Subject: Survey aircraft for our line and pipeline work

Hello,

We inspect power lines and pipelines and map land, and we build and mend our own field equipment. We now need an unmanned fixed-wing survey aircraft, 30 a year. Crews must be able to mend it in our workshop and replace a damaged section without scrapping the rest. We want a mid-priced machine: cost matters, but not before reliability.

It may weigh 20 kg at take-off and must carry up to 5 kg. We need two hours in the air with 5 kg, and six hours with only our usual camera, a full-frame body with a 35 mm lens and a 1/4-20 tripod thread, looking straight down. It should cruise at 100 km/h and reach 120 km/h against wind. It must stand 4 g in gusts, showers, and -10 to +35 °C.

It starts from our catapult, which peaks at 6 g and lets go at 19 m/s. The carriage hooks take two round lugs of 12 mm, 244 mm over their ends. The hold-back takes a 4 mm cross pin, 348 mm behind the lugs and 10 mm above them.

There is no runway. It has to come down in rough clearings about 60 m across, ringed by 10 m trees, at no more than 7 m/s, and fly again the same day. If control is lost, the engine or motor must stop and the aircraft must come down safely by itself. Our ground station works on 868 MHz.

It travels in a van, so no section may be longer than 1.7 m. Two people should rig it in 15 minutes.

Please include a stand with each aircraft, for checks indoors and for showing it to clients. It should hold the aircraft 0.8 to 1.2 m above the floor, on a foot no more than 0.8 m across.

Regards,
Head of field operations

---

**What the brief fixes**

At 20 kg the aircraft weighs 196 N. The load cases are:

- Launch: 20 × 9.81 × 6 = 1,177 N, or 589 N on each lug.
- Gust: 4 g puts 392 N of lift on each half wing.
- Full control throw at 120 km/h, where the dynamic pressure is 680 Pa.

Cruise drag at an assumed glide ratio of 12 is 16 N. At 28 m/s and 60 % propeller efficiency that needs 0.76 kW, or about 0.9 kW with a generator.

**Main choices**

| Question | Chosen | Alternative | Why it loses |
|---|---|---|---|
| Energy | Petrol, 30 cm³ four-stroke | Battery | 6 h × 0.76 kW = 4.6 kWh, or 23 kg of cells at 200 Wh/kg |
| Landing | Parachute and air cushion | Glide onto the belly | Clearing 10 m trees at 1:12 takes 120 m |
| Body | Pod with detachable boom | One-piece fuselage | 2.07 m long; the van takes 1.7 m |
| Propeller | At the nose | Behind the pod | Its 216 mm radius would strike the boom, whose underside is 204 mm above the shaft |
| Shells | Formed ABS on plywood and foam | Glass and carbon laminate | Lighter, but every skin is laid up and cured by hand |

The last choice costs mass. With 5 kg of payload and a full tank of 3.4 kg, 11.6 kg would be left for the empty aircraft. The pieces come to an estimated 13.8 kg.

**A wing that leaves the rail at 19 m/s**

Two wings of about 1.47 m, with the pod between them, give a span of 3,135 mm and an area of about 1.05 m². With a lift coefficient of 1.3, stall is √(2 × 196 / (1.225 × 1.05 × 1.3)) = 15.3 m/s.

The wings slide on a 30 mm square aluminium tube with a 1.5 mm wall. Lift acts about 700 mm out, so at the frame bolts, 40 mm out, the moment is 392 × 0.66 = 259 N m. That gives 167 MPa, against a yield of about 240 and a breaking stress of about 260. A 25 mm tube of the same wall would reach 248 MPa.

Beyond the tube, spruce caps carry the load. There 286 N acts 530 mm further out, which is 152 N m. Over 36 mm between caps that is 4,200 N, or 26 MPa in an upper cap of 30.8 × 5.3 mm. Spruce crushes at about 35. That would be a factor of 1.35 where aircraft are built to 1.5 against breaking, so the upper cap is 6 mm thick, which gives 4,200 / (30.8 × 6) = 23 MPa, and the wing's top stands 0.7 mm higher for it.

Foam webs stand every 32 mm under most of the 0.75 mm skin. It buckles at a strain of about 3.6 × (0.75/30)² = 0.0023, where a 5.3 mm cap would reach 0.0024 at 4 g and the 6 mm one reaches 0.0021. The skin may therefore ripple near the limit, while the spar still carries the bending.

**Boom and tail**

The tailplane and elevators measure 0.193 m², the gap between the elevators included, on an arm of 1.36 m, a tail volume of 0.72. At a lift coefficient of 1 and 120 km/h they pull 131 N. At the end of the ferrule, 935 mm ahead, a 36 × 1 mm tube sees 131 MPa. A 25 × 1 mm tube would see 282 and yield.

The boom slides into a turned socket held by two frames and a ring. A pin clocks it and a union nut draws it tight. Two saddles clamp the tailplane to the boom. With one elevator stuck, half of the 131 N, 230 mm out, would twist it with 15 N m against clamp friction alone. Two of the servo cheeks' screws, M3 × 12, therefore run on through the front saddle into the tube's wall. They press on it with about 150 MPa, and their tips stand less than 1 mm proud inside, clear of the leads. Fins stand at the tailplane's ends; there are no rudders, and the aircraft turns on its ailerons.

**Control forces**

All seven servos are one type, rated 1.5 N m with a 2 N m peak. I take the full dynamic pressure over the surface, acting at a third of its chord.

| Axis | Needed | Drive |
|---|---|---|
| Aileron, 630 × 76 | 33 N × 25 mm = 0.83 N m | Equal 32 mm arms, pushrod above the wing |
| Elevator, 411 × 58 | 16.2 N × 19.3 mm = 0.31 N m | Arm and pin, directly |
| Throttle | 0.3 N m, estimated | Parallel link |
| Propeller | 1,800 W / 890 rad/s = 2.0 N m | Direct, 8,500 rpm |

The surfaces hang on sewn aramid tapes along their top edge, so there are no hinge bearings; only the elevator servos must line up with the hinge line.

**Launch and coming down**

A 12 mm bar of 7075 passes through the pod, and its ends are the lugs. At worst the hook pulls 46 mm outside the cheek: 589 × 46 = 27 N m, or 160 MPa. Each 6 mm plywood cheek bears 8 MPa.

A 10 m² parachute with a drag coefficient of 0.8 lowers 20 kg at 6.3 m/s. Its bridle pulls on three anchors and its legs meet over X 642. The balance point should move between X 612 and 650 with loading, so the aircraft hangs about 2° from level at worst.

The pilot chute's 25 N spring puts 10 N on the lid's latch (25 × 74/192), and the hinge's own spring adds about 1 N. The latch roller turns in a slot centred on the servo's axis, so this pull cannot turn the servo. A second latch frees the belly hatch, and a blower fills the cushion.

**Materials and processes at 30 a year**

| Pieces | Material | Process and what it asks |
|---|---|---|
| Pod, wing and tail skins, belly hatches, lid | ABS | Vacuum-formed, routed; halves that leave the mould |
| Cowl, engine hatch, cone, fairings | Resin | Printed; heat-resistant grade round the engine |
| Spinner, stand pads | ASA | Printed |
| Frames, ribs, decks | Birch plywood | Laser-cut or routed, with tabs and slots |
| Skin webs, fin ribs | Rigid foam | Laser-cut |
| Spar caps | Spruce | Sawn |
| Ailerons, elevators | Cedar | Sawn from bevelled strip |
| Joiner, boom | 6061-T6 tube | Sawn, drilled |
| Socket, ferrule, union nut | 6061-T6 | Turned |
| Catapult bar, bridle anchors | 7075-T6 | Turned; laser-cut |
| Tank | HDPE | Rotationally moulded |
| Stand | Stainless 304 | Bent, sawn, turned, welded |

Engine, generator, servos, camera, radios, battery, parachute and cushion are bought.

**Power and wiring**

A 100 W generator feeds the main rail, and a 14.4 V, 7 Ah battery takes over when it falls short. Each flight servo has its own converter, so one short circuit costs one servo. Both latches and the blower run from a separately fused battery rail with their own recovery processor. The ignition stays on only while the autopilot holds it on.

Wing and boom plugs mate as the sections slide home. The elevator leads run inside the boom. The fuel hose wears a fire sleeve ahead of the firewall.

**Building and servicing**

The two main frames and the joiner come first. The deck joins them with its boards and battery already on, then the firewall with the engine, the camera and the stern. The pod halves and cowl close over them. In the field, each wing needs one bolt, and the boom needs its union nut and a lock screw. The tank comes down through the cushion hatch's opening once the hoses and the cushion's sleeve are off and the latch roller and four screws are out. The boards are reached through the parachute bay's floor.

**The stand**

A bent fork holds the catapult lugs and a keel bar carries the belly, at X 641, close to the balance point. About 55 N pressed down on a wing tip tips it over, and about 10 N already lifts a lug out of its open pocket. The foot must therefore carry ballast and a stouter fork must hold the lugs down, both worked out for a hand's push on a tip and proved by a pull there; the stand gets heavier to carry. The present fork of 16 × 2 mm tube would bend for good at about 70 N (2 × 205 MPa × 275 mm³ / 1.57 m). The model that follows has neither the ballast nor the stouter fork, and the stand must not be released without them.

**Check against the brief**

| Target | Verdict |
|---|---|
| 20 kg with 5 kg payload | Not yet shown: 13.8 + 5 + 1.2 kg of fuel = 20.0 kg, with nothing in hand on an estimated mass; the first aircraft must be weighed, and lightened if it is over; a full tank leaves 2.8 kg of payload; the camera mount with 5 kg is to be tested |
| 2 h and 6 h | To be tested; at 0.45 kg/h (0.9 kW × 0.5 kg/kWh), 1.2 and 3.4 kg of fuel give 2.7 and 7.6 h |
| 100 and 120 km/h | To be tested |
| Catapult fittings | Met: lugs 12 mm, 244 mm over their ends; 4 mm pin hole 348 mm behind them and 10 mm above |
| 6 g, 19 m/s | Bar (160 MPa against a yield of about 480) and stall speed (15.3 against 19 m/s) hold by calculation; launch to be tested |
| 4 g | By calculation the joiner (260 / 167 = 1.56) and the caps (35 / 23 = 1.52) only just reach the factor of 1.5; a wing on its joiner must still bear 1.5 times the gust load on the bench; skin to be tested |
| Clearing, 7 m/s, same-day reuse | 6.3 m/s calculated, 6.5 in air at +35 °C, but on an assumed drag coefficient: a drop at 20 kg must prove it, or the canopy must grow; drift and cushion to be tested |
| Safe descent after lost control | To be tested, together with the engine's stop; the canopy's opening load on the three anchors must be worked out first |
| Camera and 868 MHz | Tripod screw, downward view and radio met; whether the 56 mm window opening shades the picture's corners is to be tested |
| Sections under 1.7 m | Met: a wing with its dowel is 1.48 m |
| Rigging in 15 minutes | To be tested |
| Showers, -10 to +35 °C | To be tested; the charger works only from 0 to 40 °C, so in frost the battery must be charged indoors before the flight; the 100 W generator carries the main rail's 30 W alone (servos 12, camera 6, ignition 4, boards and radio an estimated 8), but whether the cold battery feeds the recovery rail for six hours is still to be tried |
| Stand | Height and foot met: thrust line at 1.0 m, foot 0.71 m; steadiness against a push on a wing tip missed |
| Workshop repair | Met by section: wings and boom unit change separately; bonded skins must be cut off |
| Mid price | Not costed; parts and hours must be priced for 30 a year before release |

Other weak spots: there is no second radio receiver, so the autopilot must itself stop the engine and call for the parachute when the link stays lost, which has to be proved before release. Charging and flight on the battery are still untried.

design.py (build123d, millimetres) builds the pieces and their assembly, and ends with product, the parts list, where each made piece names the folder of its shop programs. Its other words: bodies: what moves as one, the first standing still; joins: how the copies of a body hold; joints: a tree, each at 0 in the pose drawn; stops: copies that meet at the end of a range; loops: pins that close a linkage; cables: drawn only; order: each copy with the way it comes from, and how far; show: about six seconds of the product at work; yearly: how many are made in a year; spec: the ratings, loads, sizes and flows of such a product; drives: what moves each axis; tools: tool points with their payload; balances: it walks, flies, swims or balances; harnesses: wires and cables with their ends, holds and runs, cut to length. Part 1 of 5:

FILE: design.py
"""Ptero-G0 survey aircraft with its display stand.

X runs aft from the spinner's tip, Y to the right wing, Z up from the thrust line."""
from bisect import bisect
from functools import cache
from itertools import accumulate
from math import atan2, cos, degrees, dist, hypot, radians, sin, sqrt, tan

from build123d import *


HEIGHT = 1000  # thrust line above the floor
PITCH = 7  # nose up on the stand
LEFT, RIGHT = -1, 1
SIDES = (LEFT, RIGHT)
HAND = {LEFT: "Left", RIGHT: "Right"}
FORE, AFT, UP, DOWN = (-1, 0, 0), (1, 0, 0), (0, 0, 1), (0, 0, -1)
CUT = Mode.SUBTRACT
PLAY = 0.2  # of a tab in its slot
PLY2, PLY3, PLY4, PLY6, PLY12 = 2, 3, 4, 6, 12
PANEL, PLATE, PLATE4, PLATE12 = 2.5, 3, 4, 12  # aluminium sheet
PILOT_HOLE, LARGE_PILOT, PILOT_DEPTH = 1.6, 2.2, 14  # for tapping screws of 2.2 and 2.9
GLUE = 0.2  # bond line
PARTING = 0.08  # of a half shell from the plane where it meets the other
SEAM = 0.8  # gap round covers

# ---- Pod: a lower and an upper lobe with a flank between them
# x, belly, height and half width of the lower lobe's widest line, angle at which it ends,
# angle at which the upper lobe begins, its radius, its top
POD_ROWS = [
    (70, -41, 0, 41, 52, -5, 22, 98),
    (104, -50, 2, 52, 46, 0, 27, 126),
    (177, -66, 12, 76, 30, 8, 43, 177),
    (240, -74, 24, 91, 18, 12, 56, 213),
    (300, -78, 36, 100, 10, 12, 66, 241),
    (395, -79, 44, 108, 6, 10, 76, 272),
    (480, -80, 44, 108, 5, 9, 80, 283),
    (590, -80, 44, 108, 6, 6, 78, 283),
    (700, -77, 44, 105, 18, -8, 66, 277),
    (790, -73, 38, 100, 42, -28, 52, 270),
    (850, -69, 29, 95, 62, -46, 44, 265),
    (895, -65, 26, 91, 100, -110, 40, 262),
    (945, -59, 26, 85, 103, -118, 35, 257),
    (1008, -51, 26, 77, 104, -122, 29, 251),
]
POD_STEP = 14  # between lofted sections
POD_POINTS = 40  # round half a section
POD_WALL = 1.5
COWL_FRONT, COWL_SEAM, POD_END = 86, 300, 994
INLET_FOOT, INLET_TOP = (COWL_FRONT, 52), (106, 132)  # slanted mouth of the cooling air
GILL_X = 218  # where the side blisters end, open to the rear
BLISTER = [(105, 12, 8, 30), (165, 34, 24, 50), (GILL_X, 40, 34, 59.5)]  # x, y, z, radius
RECESS_AT, RECESS_R, RECESS_DEPTH = (208, 112, 40), 72, 38
SPINNER = [(0, 0), (4, 10), (18, 22), (45, 36.5), (73, 44), (82, 44)]  # x, radius
WEDGE_END, WEDGE_Z, WEDGE_SLOPE, WEDGE_LENGTH, WEDGE_HALF = 537, -116, 11, 200, 40
ROOT_FLARE = [(0.5, 3), (13, 5), (35, 9), (75, 17)]  # inboard of the wing's root, proud of its section
ROOT_H = 33.5  # of the section that the flare follows; the wing's own is 0.7 higher, and the flare still stands proud of it
ROOT_BLEND = 4
CONE_Z = 26
CONE_ROWS = [(880, 92.5), (945, 85), (1008, 77), (1076, 65), (1134, 52), (1192, 34), (1228, 19), (1245, 0)]  # x, radius
CONE_SEAM_X, CONE_SEAM_LEAN = 948, 28
BOOM_Z, BOOM_D = 222, 36
SOCKET_END = 955
CAMERA_HATCH = [(305, -95, 0), (385, 40, 45), (555, 40, 55), (555, -95, 0)]  # x, z, corner radius
CUSHION_HATCH = [(595, -95, 0), (595, 36, 40), (812, 36, 60), (872, -95, 0)]
LID_END = 554
LID = [(296, 290, 0), (358, 230, 50), (455, 230, 40), (500, 248, 40), (LID_END, 248, 6), (LID_END, 290, 0)]
LID_NOTCHED = [*LID[:-1], (LID_END, 256, 0), (LID_END - 7, 262, 6), (LID_END - 7, 290, 0)]  # round the hinge and the bridle's anchors
ENGINE_HATCH = [(164, 114, 10), (258, 114, 14), (258, 190, 18), (164, 142, 12)]  # right side: to the needles, the spark plug and the rockers
ENGINE_HATCH_TABS = [(175, 128, FORE), (249, 146, AFT)]
LID_SCREW_AT = (372, 241)  # the pilot chute's lanyard is made fast under its nut
# Nut tabs: x, z, the way that the tab runs under the skin, the cover whose screw it takes; those without one centre the cone
POD_TABS = [(291, 186, AFT, "Cowl"), (291, 110, AFT, "Cowl"), (291, -50, AFT, "Cowl"), (392, 28, FORE, "Camera hatch"), (538, 12, AFT, "Camera hatch"),
            (958, 25, FORE, "Cone"), (990, 88, FORE, None), (921, -42, FORE, None)]
# The cushion hatch drops away in flight: its fingers slide up behind the pod's skin, its tongues lie on the belly, and a latch holds its front
FINGERS, FINGER_T, TONGUES = [(612, 19), (794, 23)], 5, [(857, -60, FORE, None)]
COVERS = ("Cowl", "Engine hatch", "Camera hatch", "Cushion hatch", "Cone")
TAB_W, TAB_HEAD, TAB_TAIL = 12, 6, 30
PORTS = [(4, (313, 78)), (3.3, (314, 47)), (3.5, (569, 71))]  # static ports on the left side: diameter, (x, z)
DRAIN_D, DRAIN_AT = 3.3, (311, -66)  # left side
VENT_AT, SCOOP_AT = (575, -48), (907, -24)  # left side
POD_TAPES = {"Back seam tape": (597, 789, True), "Neck seam tape": (866, 946, True), "Rump seam tape": (895, 985, False)}  # from, to, in the upper lobe
FILLER_AT, SWITCH_AT, MAIN_SWITCH_AT = (575, 100), (370, 92), (398, 92)  # right side
RELEASE_AT = (352, 222)  # a key through this hole swings the lid's latch open by hand
NIPPLE_HOLE, NIPPLE_SEAL = 6.8, (6, 12, 1)  # the seal keeps petrol off the skin's cut edge: bore, diameter, thickness

# ---- Wing: flat below, straight trailing edge
SPAN = 3135
ROOT_Y = 95
WING_Z = 192  # underside
ROOT_TE, SWEEP, INCIDENCE = 800, 2.4, 2.3
SKIN = 0.75
UNDER_SKIN = SKIN + GLUE / 2
EDGE = 1.0  # half thickness of a trailing edge
# y, leading edge, trailing edge ahead of its straight line, height above the chord
WING_ROWS = [(ROOT_Y, 450, 0, 34.2), (500, 456, 0, 33.9), (800, 461, 0, 33.7), (930, 466, 0, 33.7), (1052, 482, 0, 33.7), (1152, 503, 0, 31.8), (1252, 531, 0, 29.6),
             (1344, 563, 0, 27.1), (1431, 598, 0, 24.2), (1501, 633, 4, 20), (1535, 662, 15, 15.5), (1553, 691, 33, 11), (1563, 716, 56, 7), (SPAN / 2, 738, 80, 3)]
MOULD_Y = ROOT_Y - 15  # where a skin's mould begins
WING_STATIONS = [MOULD_Y, 110, 160, 230, 365, 500, 630, 750, 860, 960, 1052, 1140, 1220, 1290, 1350, 1405, 1450, 1486, 1514, 1535, 1549, 1558, 1564, SPAN / 2]
# Clark Y: share of the chord, upper side as a share of its height, lower side's rise as a share of the nose's
FOIL = [(0, 0, 1), (0.004, 0.12, 0.76), (0.015, 0.25, 0.53), (0.04, 0.44, 0.31), (0.08, 0.63, 0.16), (0.14, 0.81, 0.05), (0.22, 0.94, 0.005), (0.31, 1, 0),
        (0.41, 0.99, 0), (0.52, 0.92, 0), (0.64, 0.78, 0), (0.76, 0.555, 0), (0.88, 0.29, 0), (1, 0, 0)]
AILERON_Y, AILERON_LENGTH, AILERON_CHORD = 620, 630, 76
HINGE_GAP, AILERON_GAP = 0.8, 10.5  # at the top and at the bottom of the V under a hinge
AILERON_THROW, AILERON_POSE = 20, {LEFT: 6, RIGHT: 0}  # trailing edge down
TAPE_LAP, TAPE_T = 12, 0.25  # of the hinges and the seam tapes, on each piece that they join
SENSOR_AT = {LEFT: (731, 1375), RIGHT: (641, 750)}  # the right one carries the probe, well clear of the ground when that wing is down
SENSOR_COVER, COVER_T = (54, 52), 1

# ---- Inside the wing
JOINER, JOINER_WALL, JOINER_R, JOINER_HALF, JOINER_NOSE = 30, 1.5, 2, 390, 12
JOINER_PLAY = 0.8  # in the spar's box, which is glued round a waxed mandrel of that size
SPAR_X, CAP_T, UPPER_CAP_T = 575, 5, 6
FLOOR_Z = WING_Z + UNDER_SKIN
CAP_W = JOINER + JOINER_PLAY
JOINER_Z = FLOOR_Z + CAP_T + CAP_W / 2
UPPER_CAP_Z, SPAR_H = JOINER_Z + CAP_W / 2, CAP_W + 2 * CAP_T
ROOT_RIB_Y, BAY = 101.5, 232
SPAR_Y = ROOT_RIB_Y + PLY6
RIBS_Y = [JOINER_HALF + JOINER_NOSE + 2, *(SPAR_Y + BAY + k * (BAY + PLY3) for k in (1, 2, 3)), 1254, 1440]
RIBS = [f"Rib {letter}" for letter in "ABCDEF"]
CAP_LENGTH = 4 * (BAY + PLY3)
# length, thickness, the ribs at which they end
WEBS = {"Root web": (RIBS_Y[0] - SPAR_Y, PLY3, RIBS_Y[:1]), "Short web": (RIBS_Y[1] - RIBS_Y[0] - PLY3, PLY2, RIBS_Y[1:2]), "Shear web": (BAY, PLY2, RIBS_Y[2:4])}
TIP_SPAR_X, TIP_SPAR_END = SPAR_X + CAP_W / 2, 1365  # it is the box's rear web from rib C on, and runs on straight
# Webs of rigid PET foam stand from skin to skin, so close that neither buckles in a gust or in the sun
FOAM_T, FOAM_PITCH, FOAM_LAP = 2, 32, 7  # the lap hangs in a rib's slot
NOSE_WEBS_X, REAR_WEBS_X = ([start + k * FOAM_PITCH for k in range(count)] for start, count in ((494, 3), (624, 4)))
SERVO_BAY = (884, 956)
# x, from y, to y
FOAM_WEBS = dict(zip((f"Foam web {letter}" for letter in "ABCDEFGHIJKL"), [
    *zip(NOSE_WEBS_X, (SPAR_Y, SPAR_Y, SPAR_Y + CAP_LENGTH), (1030, 1180, 1290)),
    *zip(REAR_WEBS_X, (SPAR_Y, SPAR_Y, SPAR_Y, RIBS_Y[0] + PLY3), 4 * SERVO_BAY[:1]),
    *zip(REAR_WEBS_X, 4 * SERVO_BAY[1:], (RIBS_Y[-1], 1500, 1530, 1345)),
    (768, SPAR_Y, AILERON_Y - 4)]))
CROSSINGS_Y, LEAD_Z = (RIBS_Y[2] - BAY / 2, 1362), 206  # where the leads pass the webs
WING_BUSH = (5.3, 10, 7)  # bore, diameter, length: the wing bolt clamps it on the joiner
REAR_SPAR_LENGTH = 1330
WING_BOLT_Y, JOINER_BOLT_Y, DOWEL_D, DOWEL_L = 135, 40, 8, 35
DOWEL_AT, PLUG_AT = (700, 205), (515, 212)  # x, z on the root rib
DOWEL_BLOCK = (691, 719)  # from x, to x
LINK_LENGTH = 100  # aileron servo ahead of the hinge
FAIRING_WALL = 1.7
BAY_WINDOW = (-152, -68, -44, 14)  # over the servo: ahead of the hinge, to both sides of the horn
FAIRING_SCREWS, FAIRING_LAP = (-145, -76), 7
CRADLE, CRADLE_FLOOR, CRADLE_GRIP = (-139.5, -81), 6, 15  # the servo rib's notch: from, to; what stays under it; from a screw's head to its ledge

# ---- Tail
TAIL_X, TAIL_Z, TAIL_SPAN = 1858, 191, 920
TAIL_CHORD, TAIL_HALF, TAIL_NOSE, TAIL_FLAT, TAIL_EDGE = 152, 10, 44, 112, 6.5  # fixed part
TAIL_SKIN = 0.5
ELEVATOR_CHORD, ELEVATOR_Y, ELEVATOR_LENGTH = 58, 46, 411
FIN_X, FIN_Z, FIN_HEIGHT = 1853, 74, 322
FIN_CHORD, FIN_HALF, FIN_NOSE, FIN_FLAT = 218, 6.7, 66, 156
FIN_ROUND = [(0, 15, 5), (1.2, 37, 2.4), (3.5, 60, 0.8), (8, 90, 0)]  # from the tip, angle round it, set-back of the ends
FIN_SCREWS_X, FIN_WASHER = (1934, 2000), (4.3, 20, 1.5)
FIN_DIMPLES, DIMPLE_D = [(x - FIN_X, y) for x in FIN_SCREWS_X for y in (30, FIN_HEIGHT - 30)], 3.3  # cut through as vents
ELEVATOR_GAP = 7.5
ELEVATOR_THROW, ELEVATOR_POSE = 25, {LEFT: 0, RIGHT: 8}
HINGE_X, HINGE_Z = TAIL_X + TAIL_CHORD, TAIL_Z + TAIL_EDGE
GUARD_LENGTH = 260
TAIL_NOTCH = 132  # from the leading edge
TAIL_SPAR_X, TAIL_SPAR_D, TAIL_RIBS_Y = 63, 12, (167, 311)
TAIL_WEBS_X, FIN_RIBS_Y = (TAIL_NOSE, 78, TAIL_FLAT - FOAM_T), (44, 76, 162, 198, 234, 270)  # rigid foam
NOSE_TAPE_X = 10  # how far the tape inside a leading edge of the tail reaches aft
TAIL_CLOSER = 6  # strip that closes the hinge edge
SADDLES_X, SADDLE_T, SADDLE_HALF, SADDLE_SCREW_Y = (50, 105), 12, 25, 20
SADDLE_R = BOOM_Z - TAIL_Z - TAIL_HALF
SADDLE_SLIT, SADDLE_EAR, CLAMP_Z, CHEEK_SCREW_Z = 3, 8, 26, -5  # heights from the boom's axis

# ---- Boom and its coupling; turned outlines are (diameter, length along the axis)
BOOM_START, BOOM_END, BOOM_WALL = 872, 1978, 1
SOCKET_X, SOCKET_D, SOCKET_BORE = 786, 44, 40
UNION_X, UNION_THREAD, UNION_PITCH = 957, 48, 1.5  # M48 x 1.5
SOCKET_OUT = [(43, 0), (SOCKET_D, 0.5), (SOCKET_D, 167), (50, 167), (50, 169), (45.6, 169), (45.6, 173), (UNION_THREAD, 173), (UNION_THREAD, 185), (46, 186)]
SOCKET_IN = [(38, 0), (38, 72), (SOCKET_BORE, 72), (SOCKET_BORE, 185.4), (41.2, 186)]
FERRULE_OUT = [(38.4, 0), (39.9, 0.8), (39.9, 100), (45.5, 100), (45.5, 103)]
FERRULE_IN = [(36.2, 0), (36.2, 102.5), (37.2, 103)]
UNION_OUT = [(61, 0), (62, 0.5), (62, 20.5), (57, 23)]
UNION_IN = [(49, 0), (UNION_THREAD, 0.5), (UNION_THREAD, 14), (48.6, 14), (48.6, 18), (36.6, 18), (36.6, 23)]
UNION_LOCK = 16.4  # along the nut, a set screw on the ferrule's collar
KEY_X, KEY_D, KEY_HOLE, KEY_SLOT_W = 968, 5, 4.97, 5.1  # pin that clocks the boom
KEY_SLOT = KEY_X - 1 - SOCKET_X
DISC_PIN = (2, 8)  # two of them clock each connector's disc to the key and set its depth
BOOM_PLUG_D, BOOM_PLUG_T, BOOM_PLUG_HOLE = 35, 4, 4.5
SPIGOT_X, SPIGOT_Z = 831, 150
SPIGOT_OUT = [(8, 0), (10, 1), (10, 17), (7.8, 17), (7.8, 21), (30, 21), (30, 87), (18, 87), (18, 141), (36, 141), (36, 145), (22, 150), (22, 159), (18, 161)]
SPIGOT_HOLE = 92  # for the hold-back pin
BAR_Z, BAR_D, BAR_HALF = 140, 12, 122  # its ends are the catapult lugs
BAR_OUT = [(10, 0), (BAR_D, 1), (BAR_D, 2 * BAR_HALF - 1), (10, 2 * BAR_HALF)]

# ---- Frames and decks
FIREWALL_X, FRONT_FRAME_X, REAR_FRAME_X, TANK_FRAME_X, BOOM_FRAME_X = 301, SPAR_X - JOINER / 2 - PLY6, SPAR_X + JOINER / 2, 790, 846
BAY_X = FIREWALL_X + PLY6
DECK_Z, DECK_HALF, DECK_TAB = 62, 92, (15, 45)
DECK_TOP = DECK_Z + PLY4
CHUTE_X, CHUTE_Z, CHUTE_TOP, CHUTE_HALF = 385, 125, 222, 60
CHUTE_FLOOR_TAB, CHUTE_SIDE_TAB = (20, 45), (165, 190)
CHEEK_Y, CHEEK_TAB = 70, 10  # plates that carry the catapult bar
TANK_FLOOR_Z, BRACKET_AT = -14, (647, 10, 245)
# Blocks that are tenoned into a frame and take a screw from below: length, height
SCREW_BLOCKS, BLOCK_TENON, BLOCK_EDGE = {"Screw block": (16, 28), "Long screw block": (24, 16)}, (6, 12), 8
TANK_SCREW_Y = 64
# name, the frame's face, the way in which the block stands off it, y, underside
BLOCKS = [*(("Screw block", x, way, side * TANK_SCREW_Y, TANK_FLOOR_Z + PLY4) for x, way in ((REAR_FRAME_X + PLY6, AFT), (TANK_FRAME_X + PLY4, AFT)) for side in SIDES),
          ("Screw block", FRONT_FRAME_X, FORE, 0, -78.2), ("Long screw block", BAY_X, AFT, 0, -76.3)]
PANEL_X, PANEL_Y, PANEL_TAB = 384, 82, 20
# The boards and their fuses are reached through the parachute's floor; the power board's front standoffs come loose from the camera hatch
BOARD_WINDOW, FLOOR_LAP, FLOOR_SCREWS = (320, 534, -48, 48), 11, [(376, -54), (376, 54), (540, 22)]
GASKET_T, FLOOR_PANEL_Z, CHUTE_ARCH_Z = 2, CHUTE_Z + PLY3 + 1.4, 160
STOP_BLOCK = (16, 24)
SILL_X, SILL_Z, SILL_W = (REAR_FRAME_X + PLY6 + 1, TANK_FRAME_X - 4), 43, 6  # over the cushion hatch's front finger, and short of its rear one
STUB_RIB_Y = ROOT_Y - ROOT_FLARE[0][0] - POD_WALL - GLUE - PLY6
LATCH_AT, LATCH_Y, ROLLER_D, ROLLER_L, ROLLER_PLAY = (360, 207), -21, 6, 8, 0.6
HATCH_LATCH_Z, JAW_X = -40, 615
LATCH_SPARE = 8  # degrees that a jaw's slot runs on past the shut roller
LID_HINGE, LEAF_T, LEAF_HALF, LEAF_SCREWS = (FRONT_FRAME_X - 2, 288), 1.5, 20, {"fixed": (13, -20), "moving": (7, -26)}
LID_RIB_X, LID_OPEN, SPINE_Z = FRONT_FRAME_X - 4 - PLY6, 188, 269
LOOM_HOLES = {"throttle": (-46, 106), "ignition": (-20, 108), "generator": (15, 108), "fuel": (66, 50)}  # in the firewall: y, z
LOOM_HOLE, BUNG_BORE = 18, 5.2
FUEL_WAY, SIDE_WAY, LOW_WAY, AERIAL_AT = (78, 5), (101, 54), (-66, -19), (0, 26)  # y, z: the fuel hose in the front frame, the leads beside the tank, in the boom frame

# ---- Equipment
TANK_PLAY, TANK_PAD = 4.5, (12, 16, 6)  # at each end, taken up by foam pads
TANK_X, TANK_END, TANK_R, TANK_WALL, TANK_TAPER = REAR_FRAME_X + PLY6 + STOP_BLOCK[0] + TANK_PLAY, TANK_FRAME_X - TANK_PLAY, 15, 3, 0.76
TANK_CORE = [(68, 0), (80, 47), (70, 123), (40, 205)]  # y, z of the front corners' centres, from the lowest
TANK_Z = TANK_FLOOR_Z + PLY4 + TANK_R
STOPPER_AT, STOPPER_D, STUB, TANK_VENT, BUSH_D = (27, 24), 25, 10, (-35, 196), 10
TANK_PORTS = [(STOPPER_D, STOPPER_AT), (BUSH_D, TANK_VENT)]
TANK_STRAPS_X, BATTERY_STRAPS_X, STRAP_W = (650, 745), (345, 393), 16
CUSHION_X = 700
NOZZLE_OUT = [(50, 0), (50, 2), (38, 2), (38, 14), (40, 15), (40, 16), (37, 20)]
NOZZLE_BORE, SLEEVE_TIE = 34, 8
BATTERY_AT, BATTERY = (369, 0), (86, 74, 43)
CAMERA_BASE_X, LENS_X, LENS_D, LENS_HOLE = 535, 494, 62, 70
CAMERA_BUFFERS = [(side * 74, z) for side in SIDES for z in (-22, 35)]
CAMERA_BUFFER, ENGINE_BUFFER = (15, 15, 4, 10), (25, 20, 6, 18)  # diameter, height, thread, length of the studs
MODEM_AT, IGNITION_Z = (485, 54), 155
MODULES = {"Modem": (54, 30, 14), "Ignition module": (60, 40, 22)}
BLOWER_Z, BLOWER_PITCH = -27, 32
STANDOFF, TIE_MOUNT = 10, 3.6
D_SUB_HOLES = [(-12.5, 0), (12.5, 0)]
D_SUB_BODY, D_SUB_CUT_OUT = (19.3, 10.7), (20.6, 11.6)  # IEC 60807-3, shell E
D_SUB_GAP, D_SUB_CUPS = 8.7, -7  # between the two seats when mated, 0.8 short of bottoming; the ends of the solder cups

# ---- Servo, standard size: the ears' underside is z = 0, the output's axis is z
SERVO_L, SERVO_W, SERVO_UP, SERVO_DOWN, SERVO_AXIS = 40.4, 20, 10, 26.7, 10.1
SERVO_MID, SERVO_EAR = SERVO_AXIS - SERVO_L / 2, 2.5
SERVO_HOLES = [(SERVO_MID + u * 49.5 / 2, v * 5) for u in (-1, 1) for v in (-1, 1)]
SERVO_LEAD = (SERVO_AXIS, 0, 4 - SERVO_DOWN)
ARM_TOP, SHORT_ARM, LONG_ARM = 17, 23, 32
SERVO_V = PLATE / 2 - ARM_TOP  # an aileron servo's ears, inboard of the horn
BALL_W, ROD_INSET = 6, 12.5  # of a rod end: its ball's width; from the ball to the pushrod

# ---- Engine and propeller
PROP_D, PROP_PITCH, PROP_HUB, PROP_POSE = 432, 305, 18, 5
BLADE = [(12, 22, 15), (42, 27, 8), (75, 34, 6), (115, 36, 4.6), (160, 30, 3.4), (195, 21, 2.3), (PROP_D / 2, 10, 1.2)]  # radius, chord, thickness
BACKPLATE_X, DRIVER_X = 73, 79
BACKPLATE_OUT = [(82.6, 0), (83.6, 0.5), (83.6, 9), (88, 9), (88, 11.5)]
BACKPLATE_IN = [(8, 0), (8, 3), (76, 3), (76, 11.5)]
SPINNER_WALL, SPINNER_SCREW_X = 2, 78
SPINNER_SCREWS = [blade + turn for blade in (0, 180) for turn in (-65, -30, 30, 65)]
CYLINDER_X, FLANGE_X, ENGINE_BOLTS = 155, 180, 24
CARRIER_X, ENGINE_PLATE_X = 229, FIREWALL_X - PLATE4
# diameter, length, front and rear thread
POSTS = {"Engine post": (10, CARRIER_X - FLANGE_X, 4, 4), "Buffer post": (12, ENGINE_PLATE_X - ENGINE_BUFFER[1] - CARRIER_X - PLATE4, 4, 6)}
POST_HOLES = {4: (0.7, 12, 15), 6: (1, 20, 23)}  # pitch, tapped and drilled depth
ENGINE_POSTS = [(u * ENGINE_BOLTS, v * ENGINE_BOLTS) for u in SIDES for v in SIDES]
BUFFER_POSTS = [(-52, 0), (52, 0), (0, -52), (0, 52)]
FIREWALL_BOLTS = [(u * 40, v * 40) for u in SIDES for v in SIDES]  # M5 on an 80 square
THROTTLE_Z, THROTTLE_SERVO_Y, THROTTLE_THROW = 64, -50, 40
ROTOR_X, STATOR_X, STATOR_L = 76, 100, 14  # generator: the propeller's nut clamps its rotor, and three screws its stator
STATOR_SCREWS = [(21 * cos(radians(turn)), 21 * sin(radians(turn))) for turn in (0, 120, 240)]
TAILPIPE_AT, TAILPIPE_STUB, TAILPIPE_GAP, MUFFLER_Y = (197, 56, 0), 12, 29, 47
TAILPIPE_OUT = [(8.6, 0), (10, 0.7), (10, 10), (8.5, 10), (8.5, TAILPIPE_STUB), (13, TAILPIPE_STUB), (13, 44)]
TAILPIPE_IN, TAILPIPE_HOLE = [(6.5, 0), (6.5, 44)], 39  # the cross hole takes a tommy bar

# ---- Recovery. Two anchors on the joiner's bolts and one round the boom's socket stand proud of the pod's back,
# before and behind the centre of mass, and the bridle's legs meet over it, so that the aircraft hangs level
ANCHOR_T, ANCHOR_W, EYE_D = 6, 18, 8
FRONT_EYE, REAR_EYE, HANG_AT = (FRONT_FRAME_X - ANCHOR_T / 2, JOINER_BOLT_Y, 284), (BOOM_FRAME_X - ANCHOR_T / 2, 0, 274), (642, 0, 1000)
PACK, PILOT_CHUTE_X = (142, 124), 478  # the packed canopy's length and height

# ---- Display stand
STAND_X, FORK_D, FORK_WALL, FORK_Y, FORK_BEND, FORK_BOW = 641, 16, 2, 168, 28, 130
PAD_X, PAD_LENGTH, PAD_Y, PAD_T, PAD_H, PAD_SOCKET = 560, 112, 110, 20, 24, 14
KEEL_X, KEEL_LENGTH, KEEL_D, KEEL_Z, KEEL_TILT = 546, 196, 14, -86.3, 2
FORK_Z = KEEL_Z - (KEEL_D + FORK_D) / 2 / cos(radians(KEEL_TILT))
FORK_RISE = (BAR_Z - FORK_Z) / cos(radians(PITCH))
HEAD_OUT = [(40, 0), (41.8, 1), (41.8, 22), (45, 22), (45, 25), (22, 25), (22, 36), (20, 37)]
HEAD_Z = FORK_Z - FORK_D / 2 - HEAD_OUT[-1][1]
MAST_D, MAST_WALL, MAST_LENGTH, POLE_D, POLE_WALL, POLE_TOP, POLE_BOLT_Z = 45, 1.5, 480, 52, 3, -375, -402
LEG_W, LEG_H, LEG_WALL, LEG_R, LEG_REACH, FOOT_D, FOOT_H = 40, 20, 1.5, 3, 350, 20, 3
POLE_Z = FOOT_H + LEG_H - HEIGHT

# ---- Boards
BOARD_T, BOARD_INSET = 1.6, 4.5  # thickness; screw holes from the edges
POWER_SIZE, POWER_AT = (110, 104), (379, 0)
PILOT_SIZE, PILOT_AT = (90, 66), (483, -10)
FLIGHT_SERVOS = ("AIL_L", "THROTTLE", "ELEV_L", "ELEV_R", "AIL_R")
# The nets of the two links between the boards
SERVO_LINK = [net for name in FLIGHT_SERVOS for net in (f"+6V_{name}", "GND")]
SIGNAL_LINK = ["+6V_RECOVERY", "GND", "+5V", "GND", "IGN_ON", "BLOW", "SHOOT", "RPM", "VSENSE"]


def through(rows, x):
    """The row at x, on curves that pass through the given rows and never overshoot them."""
    k = min(max(bisect([r[0] for r in rows], x) - 1, 0), len(rows) - 2)
    rates = [[(v - u) / (b[0] - a[0]) for u, v in zip(a, b)] for a, b in zip(rows, rows[1:])]
    slopes = [rates[0], *([2 * p * q / (p + q) if p * q > 0 else 0 for p, q in zip(a, b)] for a, b in zip(rates, rates[1:])), rates[-1]]
    h = rows[k + 1][0] - rows[k][0]
    t = (x - rows[k][0]) / h
    return [(1 + 2 * t) * (1 - t) ** 2 * a + t * (1 - t) ** 2 * h * p + t * t * (3 - 2 * t) * b + t * t * (t - 1) * h * q
            for a, b, p, q in zip(rows[k], rows[k + 1], slopes[k], slopes[k + 1])][1:]


def spread(a, b, count):
    return [a + (b - a) * k / (count - 1) for k in range(count)]


def evenly(points, count):
    """So many points at even steps along a line, each with the line's direction there."""
    run = [0, *accumulate(dist(a, b) for a, b in zip(points, points[1:]))]
    out = []
    for s in spread(0, run[-1], count):
        k = min(bisect(run, s) - 1, len(points) - 2)
        way = (Vector(points[k + 1]) - Vector(points[k])).normalized()
        out.append((Vector(points[k]) + way * (s - run[k]), way))
    return out


def across(y):
    """The side view's plane at y: sketches are in x and z, and extrude toward -y."""
    return Plane.XZ.offset(-y)


def handed(shape, side):
    """A shape of the right side, for either side."""
    return shape if side == RIGHT else shape.mirror(Plane.XZ)


def largest(shape):
    return max(shape.solids(), key=lambda s: s.volume)


def at(origin, up=UP, x_dir=None):
    """The place of a piece whose z points up."""
    return Plane(Vector(origin), x_dir=x_dir, z_dir=up).location


def patch(u0, u1, v0, v1, r=0, mode=Mode.ADD):
    """In a sketch: a rectangle between these limits, with corners of radius r."""
    with Locations(((u0 + u1) / 2, (v0 + v1) / 2)):
        if r:
            RectangleRounded(abs(u1 - u0), abs(v1 - v0), r, mode=mode)
        else:
            Rectangle(abs(u1 - u0), abs(v1 - v0), mode=mode)


def mortise(u0, u1, v0, v1):
    """In a sketch: the slot for a tab between these limits."""
    patch(min(u0, u1) - PLAY / 2, max(u0, u1) + PLAY / 2, min(v0, v1) - PLAY / 2, max(v0, v1) + PLAY / 2, mode=CUT)


def routed_mortise(u0, u1, v0, v1):
    """In a sketch: the same slot, with round ends that clear the tab's corners."""
    wide, high = abs(u1 - u0), abs(v1 - v0)
    with Locations(((u0 + u1) / 2, (v0 + v1) / 2)):
        SlotCenterToCenter(max(wide, high), min(wide, high) + PLAY, rotation=90 * (high > wide), mode=CUT)


def holes(d, spots):
    """In a sketch: round holes."""
    with Locations(*spots):
        Circle(d / 2, mode=CUT)


def block(x0, x1, y0, y1, z0, z1, r=0, mode=Mode.ADD):
    """In a part: a box between these limits, its upright edges rounded by r."""
    with BuildSketch(Plane.XY.offset(z0), mode=Mode.PRIVATE) as plan:
        patch(x0, x1, y0, y1, r)
    extrude(plan.sketch, amount=z1 - z0, mode=mode)


def peg(d, a, b, mode=Mode.ADD):
    """In a part: a cylinder from a to b."""
    way = Vector(b) - Vector(a)
    add(Solid.make_cylinder(d / 2, way.length, Plane(Vector(a), z_dir=way)), mode=mode)


def turned(outside, inside=None):
    """A solid of revolution about z from outlines of (diameter, z)."""
    inside = inside or [(0, outside[0][1]), (0, outside[-1][1])]
    with BuildPart() as part:
        with BuildSketch(Plane.XZ):
            with BuildLine():
                Polyline([(d / 2, z) for d, z in outside + inside[::-1]], close=True)
            make_face()
        revolve(axis=Axis.Z)
    return part.part


def rounded_outline(corners, grow=0):
    """A polygon of (u, v, corner radius)."""
    with BuildSketch() as outline:
        with BuildLine():
            Polyline([c[:2] for c in corners], close=True)
        make_face()
        for u, v, r in corners:
            if r:
                fillet(outline.vertices().sort_by_distance((u, v, 0))[0], r)
        if grow:
            offset(amount=grow, kind=Kind.INTERSECTION)
    return outline.sketch


def curved_face(plane, points, corners=()):
    """A face within a smooth curve through the points, closed by straight lines through the corners."""
    curve = [plane.from_local_coords(p) for p in points]
    back = [curve[-1], *(plane.from_local_coords(c) for c in corners), curve[0]]
    return Face(Wire([Edge.make_spline(curve, parameters=list(range(len(curve)))), *(Edge.make_line(a, b) for a, b in zip(back, back[1:]))]))


def side_prism(corners, grow=0):
    """An outline of the side view, run through the pod's whole width."""
    with BuildPart() as prism:
        with BuildSketch(Plane.XZ):
            add(rounded_outline(corners, grow))
        extrude(amount=150, both=True)
    return prism.part


# ================================================================ outer bodies

@cache
def pod_line(x, count=POD_POINTS):
    """Half the pod's section at x as (y, z), from belly to back; it runs on past the middle at both ends."""
    belly, waist, half, low_end, top_start, r, top = through(POD_ROWS, x)
    low = [Vector(half * cos(radians(a)), waist + (waist - belly) * sin(radians(a))) for a in spread(-100, low_end, 300)]
    high = [Vector(r * cos(radians(a)), top - r + r * sin(radians(a))) for a in spread(top_start, 108, 200)]
    reach = (high[0] - low[-1]).length / 3
    p, q = low[-1] + (low[-1] - low[-2]).normalized() * reach, high[0] + (high[0] - high[1]).normalized() * reach
    flank = [low[-1] * (1 - t) ** 3 + p * 3 * t * (1 - t) ** 2 + q * 3 * t * t * (1 - t) + high[0] * t ** 3 for t in spread(0, 1, 100)[1:-1]]
    return evenly([(v.X, v.Y) for v in low + flank + high], count)


def pod_points(x, inset, thickness=0):
    """The same half section, so far under the outer face; a frame of that thickness keeps the inset on both its faces."""
    points = []
    for (p, way), (fore, _), (aft, _) in zip(pod_line(x), pod_line(x - 2), pod_line(x + 2)):
        out = Vector(way.Y, -way.X)
        slope = (aft - fore).dot(out) / 4
        q = p - out * (inset * hypot(1, slope) + abs(slope) * thickness / 2)
        points.append((q.X, q.Y))
    return points


def pod_section(x, inset):
    points = pod_points(x, inset)
    return curved_face(Plane.YZ.offset(x), points, [(-70, points[-1][1]), (-70, points[0][1])])


@cache
def pod_half(inset, start, end, parting=0):
    """The pod's right half as a solid, from the last section before start to the first one after end."""
    stations = [x for x in range(POD_ROWS[0][0], POD_ROWS[-1][0] + 1, POD_STEP) if start - POD_STEP <= x <= end + POD_STEP]
    with BuildPart() as half:
        loft([pod_section(x, inset) for x in stations])
        split(bisect_by=across(parting), keep=Keep.BOTTOM)
    return half.part


def pod_depth(p):
    """How far a point lies inside the pod's section."""
    here = Vector(p.Y, p.Z)
    q, way = min(pod_line(round(p.X, 1), 300), key=lambda spot: (spot[0] - here).length)
    return (q - here).dot(Vector(way.Y, -way.X))


@cache
def pod_plane(x, z, way=AFT):
    """The plane that touches the pod's right side at x and z; its x runs that way."""
    line = [p for p, _ in pod_line(x, 300)]
    a, b = next((a, b) for a, b in zip(line, line[1:]) if a.X > 0 and a.Y <= z < b.Y)
    spot = Vector(x, a.X + (b.X - a.X) * (z - a.Y) / (b.Y - a.Y), z)
    out = Vector(*(pod_depth(spot - step) - pod_depth(spot + step) for step in (AFT, (0, 1, 0), UP))).normalized()
    return Plane(spot, x_dir=Vector(way) - out * out.dot(Vector(way)), z_dir=out)


def sided(plane, side):
    """The place that answers, on either side, to a plane of the right side."""
    flip = lambda v: Vector(v.X, side * v.Y, v.Z)
    return at(flip(plane.origin), flip(plane.z_dir), flip(plane.x_dir))


@cache
def tab_planes(x, z, way):
    """The face of a flat nut tab, with its corners on the skin's inside, and the seat of its screw."""
    skin = pod_plane(x, z, way)
    fall = lambda u: min(pod_depth(skin.from_local_coords((u, v))) for v in (-TAB_W / 2, TAB_W / 2)) * hypot(skin.z_dir.Y, skin.z_dir.Z)
    head, tail = (skin.from_local_coords((u, 0, fall(u) - POD_WALL)) for u in (-TAB_HEAD, TAB_TAIL))
    along = (tail - head).normalized()
    face = Plane(head + along * TAB_HEAD, x_dir=along, z_dir=along.cross(skin.y_dir))
    return face, face.offset((skin.origin - face.origin).dot(face.z_dir) + 0.03)


def cover_screws(cover):
    if cover == "Engine hatch":
        return [tab_planes(*tab)[1].location for tab in ENGINE_HATCH_TABS]
    seats = [tab_planes(x, z, way)[1] for x, z, way, name in POD_TABS if name == cover]
    seats += [pod_plane(x, z, UP).offset(0.03) for x, z in {"Cushion hatch": FINGERS, "Lid": [LID_SCREW_AT]}.get(cover, [])]
    return [sided(seat, side) for side in SIDES for seat in seats]


def block_screw(name, x, way, y, z):
    """Where the screw enters a screw block."""
    return Vector(x + way[0] * (SCREW_BLOCKS[name][0] - BLOCK_EDGE), y, z)


BELLY_SCREWS = [at((x, 0, through(POD_ROWS, x)[0] - 0.03), DOWN) for x, _, _ in (block_screw(*row) for row in BLOCKS[4:])]


def trailing_edge(y):
    return ROOT_TE + (y - ROOT_Y) * tan(radians(SWEEP))


def chord_z(x, y):
    """Height of the plane in which the upper and the lower skin meet."""
    return WING_Z + EDGE + (trailing_edge(y) - x) * tan(radians(INCIDENCE))


def inset_line(points, inset, side):
    """One side of an aerofoil from nose to tail, moved inward."""
    nose, tail = points[0][0], points[-1][0]
    moved = [(nose + inset, points[0][1])]
    for before, (u, v), after in zip(points, points[1:], points[2:] + points[-1:]):
        slope = side * (after[1] - before[1]) / (after[0] - before[0])
        shift = inset * (1 - 2 * (u - nose) / (tail - nose))
        moved.append((u + shift, v - side * (inset * hypot(1, slope) - shift * slope)))
    return moved


def wing_points(y, side, inset=0, height=None):
    """The upper (1) or lower (-1) side of the wing's section at y, as (x, z)."""
    nose, short, high = through(WING_ROWS, y)
    chord = trailing_edge(y) - short - nose
    drop = chord * tan(radians(INCIDENCE))
    points = []
    for u, upper, lower in FOIL:
        off = upper * (height or high) + EDGE * u ** 4 if side > 0 else (drop + EDGE) * (lower - 1) + u * drop
        points.append((nose + u * chord, chord_z(nose + u * chord, y) + off))
    return inset_line(points, inset, side) if inset else points


def wing_top(x, y, inset=0):
    return through(wing_points(y, 1, inset), x)[0]


def wing_bottom(x, y, inset=0):
    return through(wing_points(y, -1, inset), x)[0]


def hinge_x(y):
    return trailing_edge(y) - AILERON_CHORD


def half_foil(plane, points, base, past):
    """A face between one side of an aerofoil and its chord, whose height base() gives; a room reaches past the chord."""
    (nose, _), (tail, _) = points[0], points[-1]
    lead = [(nose + 0.3, base(nose) + past / 5)] if past else []
    return curved_face(plane, lead + points, [(tail, base(tail) + past)])


@cache
def wing_half(side, inset=0):
    """The right wing above (1) or below (-1) its chord; with an inset, the room under that skin."""
    sections = []
    for y in WING_STATIONS:
        points = wing_points(y, side, inset)
        shift = 1 if y == MOULD_Y else max(0, 1 - (SPAN / 2 - y) / 7)
        sections.append(half_foil(across(y - inset * shift), points, lambda x: chord_z(x, y), -side * 10 * bool(inset)))
    with BuildPart() as half:
        loft(sections)
    return half.part


CHORD_PLANE = Plane((ROOT_TE, ROOT_Y, chord_z(ROOT_TE, ROOT_Y)), x_dir=(1, 0, -tan(radians(INCIDENCE))),
                    z_dir=(tan(radians(INCIDENCE)), -tan(radians(INCIDENCE)) * tan(radians(SWEEP)), 1))
HORN_Y = AILERON_Y + AILERON_LENGTH / 2
AILERON_Z = round(wing_top(hinge_x(HORN_Y), HORN_Y), 1)
# The middle of the right aileron's hinge: x aft, y outboard along the hinge
HINGE_PLANE = Plane((hinge_x(HORN_Y), HORN_Y, AILERON_Z), x_dir=(cos(radians(SWEEP)), -sin(radians(SWEEP)), 0), z_dir=UP)
COWL_PLANE = Plane((COWL_SEAM - SEAM / 2, 0, 0), x_dir=UP, z_dir=FORE)
CONE_PLANE = Plane(Pos(CONE_SEAM_X, 0, CONE_Z) * Rot(0, 90 + CONE_SEAM_LEAN, 0)).offset(SEAM / 2)
WEDGE_PLANE = Plane(Pos(WEDGE_END, 0, WEDGE_Z) * Rot(0, WEDGE_SLOPE, 0))
WINDOW_U = (LENS_X - WEDGE_END) / cos(radians(WEDGE_SLOPE))


def over_hinge(u, lift=0):
    """How high the wing's top lies over the aileron's hinge, so far aft of it, at the servo."""
    return wing_top(hinge_x(HORN_Y) + u, HORN_Y) + lift - AILERON_Z


# The seats of the screws that hold an aileron servo's plate and fairing, from the middle of the hinge
FAIRING_SEATS = [(u, SERVO_V - PLY12 / 2, round(over_hinge(u, FAIRING_WALL + 1), 1)) for u in FAIRING_SCREWS]


def joined(half):
    """A right half and its mirror image as one solid."""
    return half.fuse(handed(half, LEFT))


def cone_body(inset):
    """The rear cone as a solid of revolution."""
    rows = [(x, r - inset * 1.05) for x, r in CONE_ROWS[:-1]] + [(CONE_ROWS[-1][0] - 2 * inset, 0)]
    with BuildPart() as cone:
        with BuildSketch(Plane((0, 0, CONE_Z), x_dir=(1, 0, 0), z_dir=(0, -1, 0))):
            with BuildLine():
                Spline(rows, tangents=[(1, -0.1), (0, -1)])
                Polyline(rows[-1], (rows[0][0], 0), rows[0])
            make_face()
        revolve(axis=Axis((0, 0, CONE_Z), (1, 0, 0)))
    return cone.part


def root_outline(plane, grow):
    """The wing's root section, grown all round, with a round tail."""
    foil = [Vector(p) for p in wing_points(ROOT_Y, 1, height=ROOT_H)[::-1] + wing_points(ROOT_Y, -1)[1:]]
    ways = [(b - a).normalized() for a, b in zip(foil[:1] + foil, foil[1:] + foil[-1:])]
    curve = [plane.from_local_coords(p + Vector(w.Y, -w.X) * grow) for p, w in zip(foil, ways)]
    tail = plane.from_local_coords((ROOT_TE + EDGE + grow, WING_Z + EDGE))
    return Face(Wire([Edge.make_spline(curve, parameters=list(range(len(curve)))), Edge.make_three_point_arc(curve[-1], tail, curve[0])]))


def root_fairing(inset):
    """The flared stub of the pod on which a wing butts."""
    with BuildPart() as stub:
        loft([root_outline(across(ROOT_Y - back - inset * (k == 0)), grow - inset * (0.8 if k == 0 else 1.05)) for k, (back, grow) in enumerate(ROOT_FLARE)])
    return stub.part


def cowl_half(inset):
    """The cowl's right half with its blister and the recess behind it; with an inset, the room inside."""
    past = bool(inset)
    with BuildPart() as recess:
        with BuildSketch(Plane(RECESS_AT)):
            Ellipse(RECESS_R + inset, RECESS_DEPTH + inset)
            split(bisect_by=Plane.YZ, keep=Keep.BOTTOM)
        revolve(axis=Axis(RECESS_AT, (0, 1, 0)))
        split(bisect_by=Plane.YZ.offset(GILL_X - 1 - inset))
    with BuildPart() as half:
        add(pod_half(inset, COWL_FRONT, COWL_SEAM))
        add(recess.part, mode=Mode.SUBTRACT)
        for x, y, z, r in BLISTER:
            with BuildSketch(Plane((x + past * (x == GILL_X), y, z), x_dir=(0, -1, 0), z_dir=(1, 0, 0))):
                Circle(r - inset * 1.05)
        loft()
        split(bisect_by=Plane.XZ, keep=Keep.BOTTOM)
    return half.part


def slab_foil(plane, start, end, half, nose, flat, edge, base):
    """Half of a tail section, from base up: an elliptic nose, a flat for the fittings, and an arc down to the rear edge."""
    with BuildSketch(plane) as section:
        with BuildLine():
            Bezier((start, PARTING), (start, 0.6 * half), (0.4 * nose, half), (nose, half))
            Line((nose, half), (flat, half))
            TangentArc((flat, half), (end, edge), tangent=(1, 0))
            Polyline((end, edge), (end, base), *([(start + 0.2, base)] if base < 0 else []), (start, PARTING))
        make_face()
    return section.sketch.face()


def tail_section(plane, inset, end=TAIL_CHORD, base=PARTING):
    return slab_foil(plane, inset, end, TAIL_HALF - inset, TAIL_NOSE, TAIL_FLAT, TAIL_EDGE - inset, base)


def fin_section(plane, inset, base=PARTING):
    return slab_foil(plane, inset, FIN_CHORD - inset, FIN_HALF - inset, FIN_NOSE, FIN_FLAT, EDGE - 0.8 * inset, base)


def fin_half(inset):
    """Half a fin, lying on its middle plane: x along the chord, y up the fin."""
    rows = [(y + 0.9 * inset * cos(radians(turn)), sin(radians(turn)), back) for y, turn, back in FIN_ROUND]
    rows += [(FIN_HEIGHT - y, share, back) for y, share, back in rows[::-1]]
    with BuildPart() as half:
        loft([slab_foil(across(y), back + inset * share, FIN_CHORD - back - inset * share, (FIN_HALF - inset) * share, FIN_NOSE, FIN_FLAT, EDGE - 0.8 * inset * share, PARTING)
              for y, share, back in rows], ruled=True)
    return half.part


# ================================================================ pod shells

def seam_x(z):
    return CONE_SEAM_X + (z - CONE_Z) * tan(radians(CONE_SEAM_LEAN))


@cache
def pod_body(inset=0, parting=0):
    body = pod_half(inset, COWL_SEAM, POD_END, parting).fuse(root_fairing(inset))
    flank = body.faces().sort_by(SortBy.AREA)[-1]
    return body.fillet(ROOT_BLEND + inset, flank.inner_wires()[0].edges())


@cache
def pod_moulding(parting=0):
    """The right half of the pod as it leaves the mould."""
    with BuildPart() as moulding:
        add(pod_body(0, parting))
        add(pod_body(POD_WALL, parting), mode=CUT)
    return moulding.part


def pod_trim():
    """The side view of what is kept of a pod half."""
    with BuildSketch() as trim:
        add(rounded_outline([(COWL_SEAM, -90, 0), (seam_x(-90), -90, 0), (seam_x(130), 130, 0), (SOCKET_END, 170, 0), (SOCKET_END, 288, 0), (COWL_SEAM, 288, 0)], -SEAM / 2))
        for opening in (CAMERA_HATCH, CUSHION_HATCH, LID):
            add(rounded_outline(opening, SEAM / 2), mode=CUT)
        patch(REAR_EYE[0] - 8, REAR_EYE[0] + 8, REAR_EYE[2] - 13, 300, 5.5, CUT)  # round the rear anchor; sealant fills it
    return trim.sketch


def pod_openings(side):
    """The side view of the holes in a pod half."""
    with BuildSketch() as openings:
        with Locations((SPAR_X, JOINER_Z)):
            RectangleRounded(JOINER + 2, JOINER + 2, 2)
        with Locations(PLUG_AT):
            RectangleRounded(34, 15, 2)
        own = [*PORTS, (NIPPLE_HOLE, VENT_AT), (8, SCOOP_AT)] if side == LEFT else [(NIPPLE_HOLE, FILLER_AT), (6, RELEASE_AT), (20, SWITCH_AT), (20, MAIN_SWITCH_AT)]
        for d, spot in [(9, DOWEL_AT), (34, (870, SPIGOT_Z)), (BAR_D + 1, (SPAR_X, BAR_Z)), *own]:
            with Locations(spot):
                Circle(d / 2)
    return openings.sketch


def make_pod_half(side):
    with BuildPart() as shell:
        add(handed(pod_moulding(PARTING), side))
        with BuildSketch(Plane.XZ):
            patch(250, 1050, -100, 300)
            add(pod_trim(), mode=CUT)
            add(pod_openings(side))
        extrude(amount=150, both=True, mode=CUT)
        if side == LEFT:
            with Locations(sided(pod_plane(*DRAIN_AT), side)):
                Cylinder(DRAIN_D / 2, 4 * POD_WALL, mode=CUT)
    return shell.part


def hatch(outline):
    """A cover cut from the pod's surface along an outline of the side view."""
    with BuildPart() as half:
        add(pod_moulding())
        add(side_prism(outline, -SEAM / 2), mode=Mode.INTERSECT)
    return joined(largest(half.part))


def cover_holes(cover):
    return cover_screws(cover) + BELLY_SCREWS * (cover == "Camera hatch")


def screw_holes(cover):
    """In a part: the clearance holes for a cover's screws."""
    for place in cover_holes(cover):
        peg(3.4, (place * Pos(0, 0, -4)).position, (place * Pos(0, 0, 2)).position, CUT)


def make_camera_hatch():
    with BuildPart() as cover:
        add(hatch(CAMERA_HATCH))
        screw_holes("Camera hatch")
        peg(LENS_HOLE, (LENS_X, 0, -100), (LENS_X, 0, -50), CUT)
    return cover.part


def make_cushion_hatch():
    with BuildPart() as cover:
        add(hatch(CUSHION_HATCH))
        screw_holes("Cushion hatch")
    return cover.part


def make_lid():
    with BuildPart() as cover:
        add(hatch(LID_NOTCHED))
        screw_holes("Lid")
    return cover.part


def make_lid_seal():
    """A strip stuck under the rim of the opening; the lid shuts on its free half."""
    with BuildPart() as half:
        add(pod_half(POD_WALL, COWL_SEAM, LID_END))
        add(pod_half(POD_WALL + 1, COWL_SEAM, LID_END), mode=CUT)
        with BuildSketch(Plane.XZ):
            add(rounded_outline(LID, 6))
            add(rounded_outline(LID, -5), mode=CUT)
            patch(LID_RIB_X - 4, LID_END + 10, 200, 300, mode=CUT)
        extrude(amount=150, both=True, mode=Mode.INTERSECT)
    return joined(largest(half.part))


def make_cowl():
    with BuildPart() as half:
        add(cowl_half(0))
        add(cowl_half(POD_WALL), mode=CUT)
        end = COWL_SEAM - SEAM / 2
        add(side_prism([(COWL_FRONT, -100, 0), (end, -100, 0), (end, 260, 0), (INLET_TOP[0], 260, 0), (*INLET_TOP, 0), (*INLET_FOOT, 0)]), mode=Mode.INTERSECT)
    with BuildPart() as shell:
        add(joined(half.part))
        screw_holes("Cowl")
        peg(TAILPIPE_GAP, TAILPIPE_AT, Vector(TAILPIPE_AT) + (0, 50, 0), CUT)
        extrude(Plane.XZ * rounded_outline(ENGINE_HATCH, SEAM / 2), amount=150, dir=(0, 1, 0), mode=CUT)
    with BuildPart() as cowl:
        add(COWL_PLANE.to_local_coords(shell.part))
    return cowl.part


def make_engine_hatch():
    with BuildPart() as cover:
        add(pod_half(0, COWL_FRONT, COWL_SEAM))
        add(pod_half(POD_WALL, COWL_FRONT, COWL_SEAM), mode=CUT)
        add(side_prism(ENGINE_HATCH, -SEAM / 2), mode=Mode.INTERSECT)
        screw_holes("Engine hatch")
    return cover.part


def make_heat_shield():
    """It lines the cowl beside the muffler."""
    with BuildPart() as mat:
        add(cowl_half(POD_WALL))
        add(cowl_half(POD_WALL + 1), mode=CUT)
        add(side_prism([(150, -40, 10), (250, -40, 10), (250, 112, 10), (150, 112, 10)]), mode=Mode.INTERSECT)
        peg(TAILPIPE_GAP - 6, TAILPIPE_AT, Vector(TAILPIPE_AT) + (0, 50, 0), CUT)
    return largest(mat.part)


def make_cone():
    with BuildPart() as shell:
        add(cone_body(0))
        add(cone_body(POD_WALL), mode=CUT)
        split(bisect_by=CONE_PLANE)
        screw_holes("Cone")
    with BuildPart() as cone:
        add(CONE_PLANE.to_local_coords(shell.part))
    return cone.part


def wedge_body(inset):
    """The fairing under the camera, standing on its sloping floor."""
    half, nose = WEDGE_HALF - inset, inset - WEDGE_LENGTH
    with BuildPart() as wedge:
        for z, back in ((inset, 5), (5 + inset / 2, 0), (60, 0)):
            with BuildSketch(Plane.XY.offset(z)):
                with BuildLine():
                    Polyline((-80, half - back), (-inset - z * 0.2, half - back), (-inset - z * 0.2, back - half), (-80, back - half))
                    Spline((-80, back - half), (nose + back, 0), (-80, half - back), tangents=[(-1, 0), (1, 0)])
                make_face()
        loft(ruled=True)
    return wedge.part

WEDGE_SCREWS = [at((-168, 0, 0), DOWN), at((-100, 0, 0), DOWN), at((-2.4, 0, 12), (1, 0, 0.2))]


def make_belly_fairing():
    belly = pod_half(-GLUE, COWL_SEAM, FRONT_FRAME_X)
    with BuildPart() as fairing:
        add(wedge_body(0))
        add(wedge_body(POD_WALL), mode=CUT)
        for screw in WEDGE_SCREWS:
            for d, start, mode in ((7, -1, Mode.ADD), (PILOT_HOLE, 1, CUT)):
                peg(d, *((screw * Pos(0, 0, z)).position for z in (start, -5)), mode)
        for side in SIDES:
            add(WEDGE_PLANE.to_local_coords(handed(belly, side)), mode=CUT)
        peg(56, (WINDOW_U, 0, -1), (WINDOW_U, 0, 3), CUT)
    return fairing.part


def make_air_scoop():
    """The rear bay's vent on the left side, open to the rear."""
    with BuildPart() as scoop:
        for wall, mode in ((0, Mode.ADD), (2.2, CUT)):
            for x, r in ((-30 + 4 * wall, 2 + wall), (-12, 6.5), (10, 8)):
                with BuildSketch(Plane((x, 0, -1), x_dir=DOWN, z_dir=AFT)):
                    Circle(r - wall)
            loft(mode=mode)
        add(handed(pod_half(-GLUE / 2, 882, 924), LEFT).moved(sided(pod_plane(*SCOOP_AT), LEFT).inverse()), mode=CUT)
    return scoop.part


def make_nut_tab():
    with BuildPart() as tab:
        with BuildSketch():
            patch(-TAB_HEAD, TAB_TAIL, -TAB_W / 2, TAB_W / 2, 2)
            holes(3, [(0, 0)])
        extrude(amount=PLATE)
    return tab.part


def make_hatch_finger():
    """It keeps the cushion hatch's edge in line with the pod; y is the way out through the skin, and its bevel leads it in."""
    with BuildPart() as finger:
        with BuildSketch():
            add(rounded_outline([(-TAB_HEAD, -FINGER_T, 1), (22, -FINGER_T, 0), (22, -3.4, 0), (TAB_HEAD, 0, 0), (-TAB_HEAD, 0, 0)]))
        extrude(amount=PLATE12)
        peg(3, (0, 0, PLATE12 / 2), (0, -FINGER_T, PLATE12 / 2), CUT)
    return finger.part


def make_spinner():
    (shoulder, r), (base, _) = SPINNER[-2:]
    with BuildPart() as spinner:
        with BuildSketch(Plane.XZ):
            for wall, mode in ((0, Mode.ADD), (SPINNER_WALL, CUT)):
                curve = [(radius * (1 - wall / r), base - x - 1.3 * wall * (1 - x / shoulder)) for x, radius in SPINNER[:-1]]
                with BuildLine():
                    Spline(curve, tangents=[(1, 0), (0.08, -1)])
                    Polyline(curve[-1], (r - wall, 0), (0, 0), curve[0])
                make_face(mode=mode)
        revolve(axis=Axis.Z)
        with BuildSketch(Plane.YZ):
            patch(-14, 14, -10, base - BACKPLATE_X + PROP_HUB + 3, 5)
        extrude(amount=r + 1, both=True, mode=CUT)
        for turn in SPINNER_SCREWS:
            peg(2.9, (0, 0, base - SPINNER_SCREW_X), (Rot(0, 0, turn) * Pos(r + 1, 0, base - SPINNER_SCREW_X)).position, CUT)
    return spinner.part
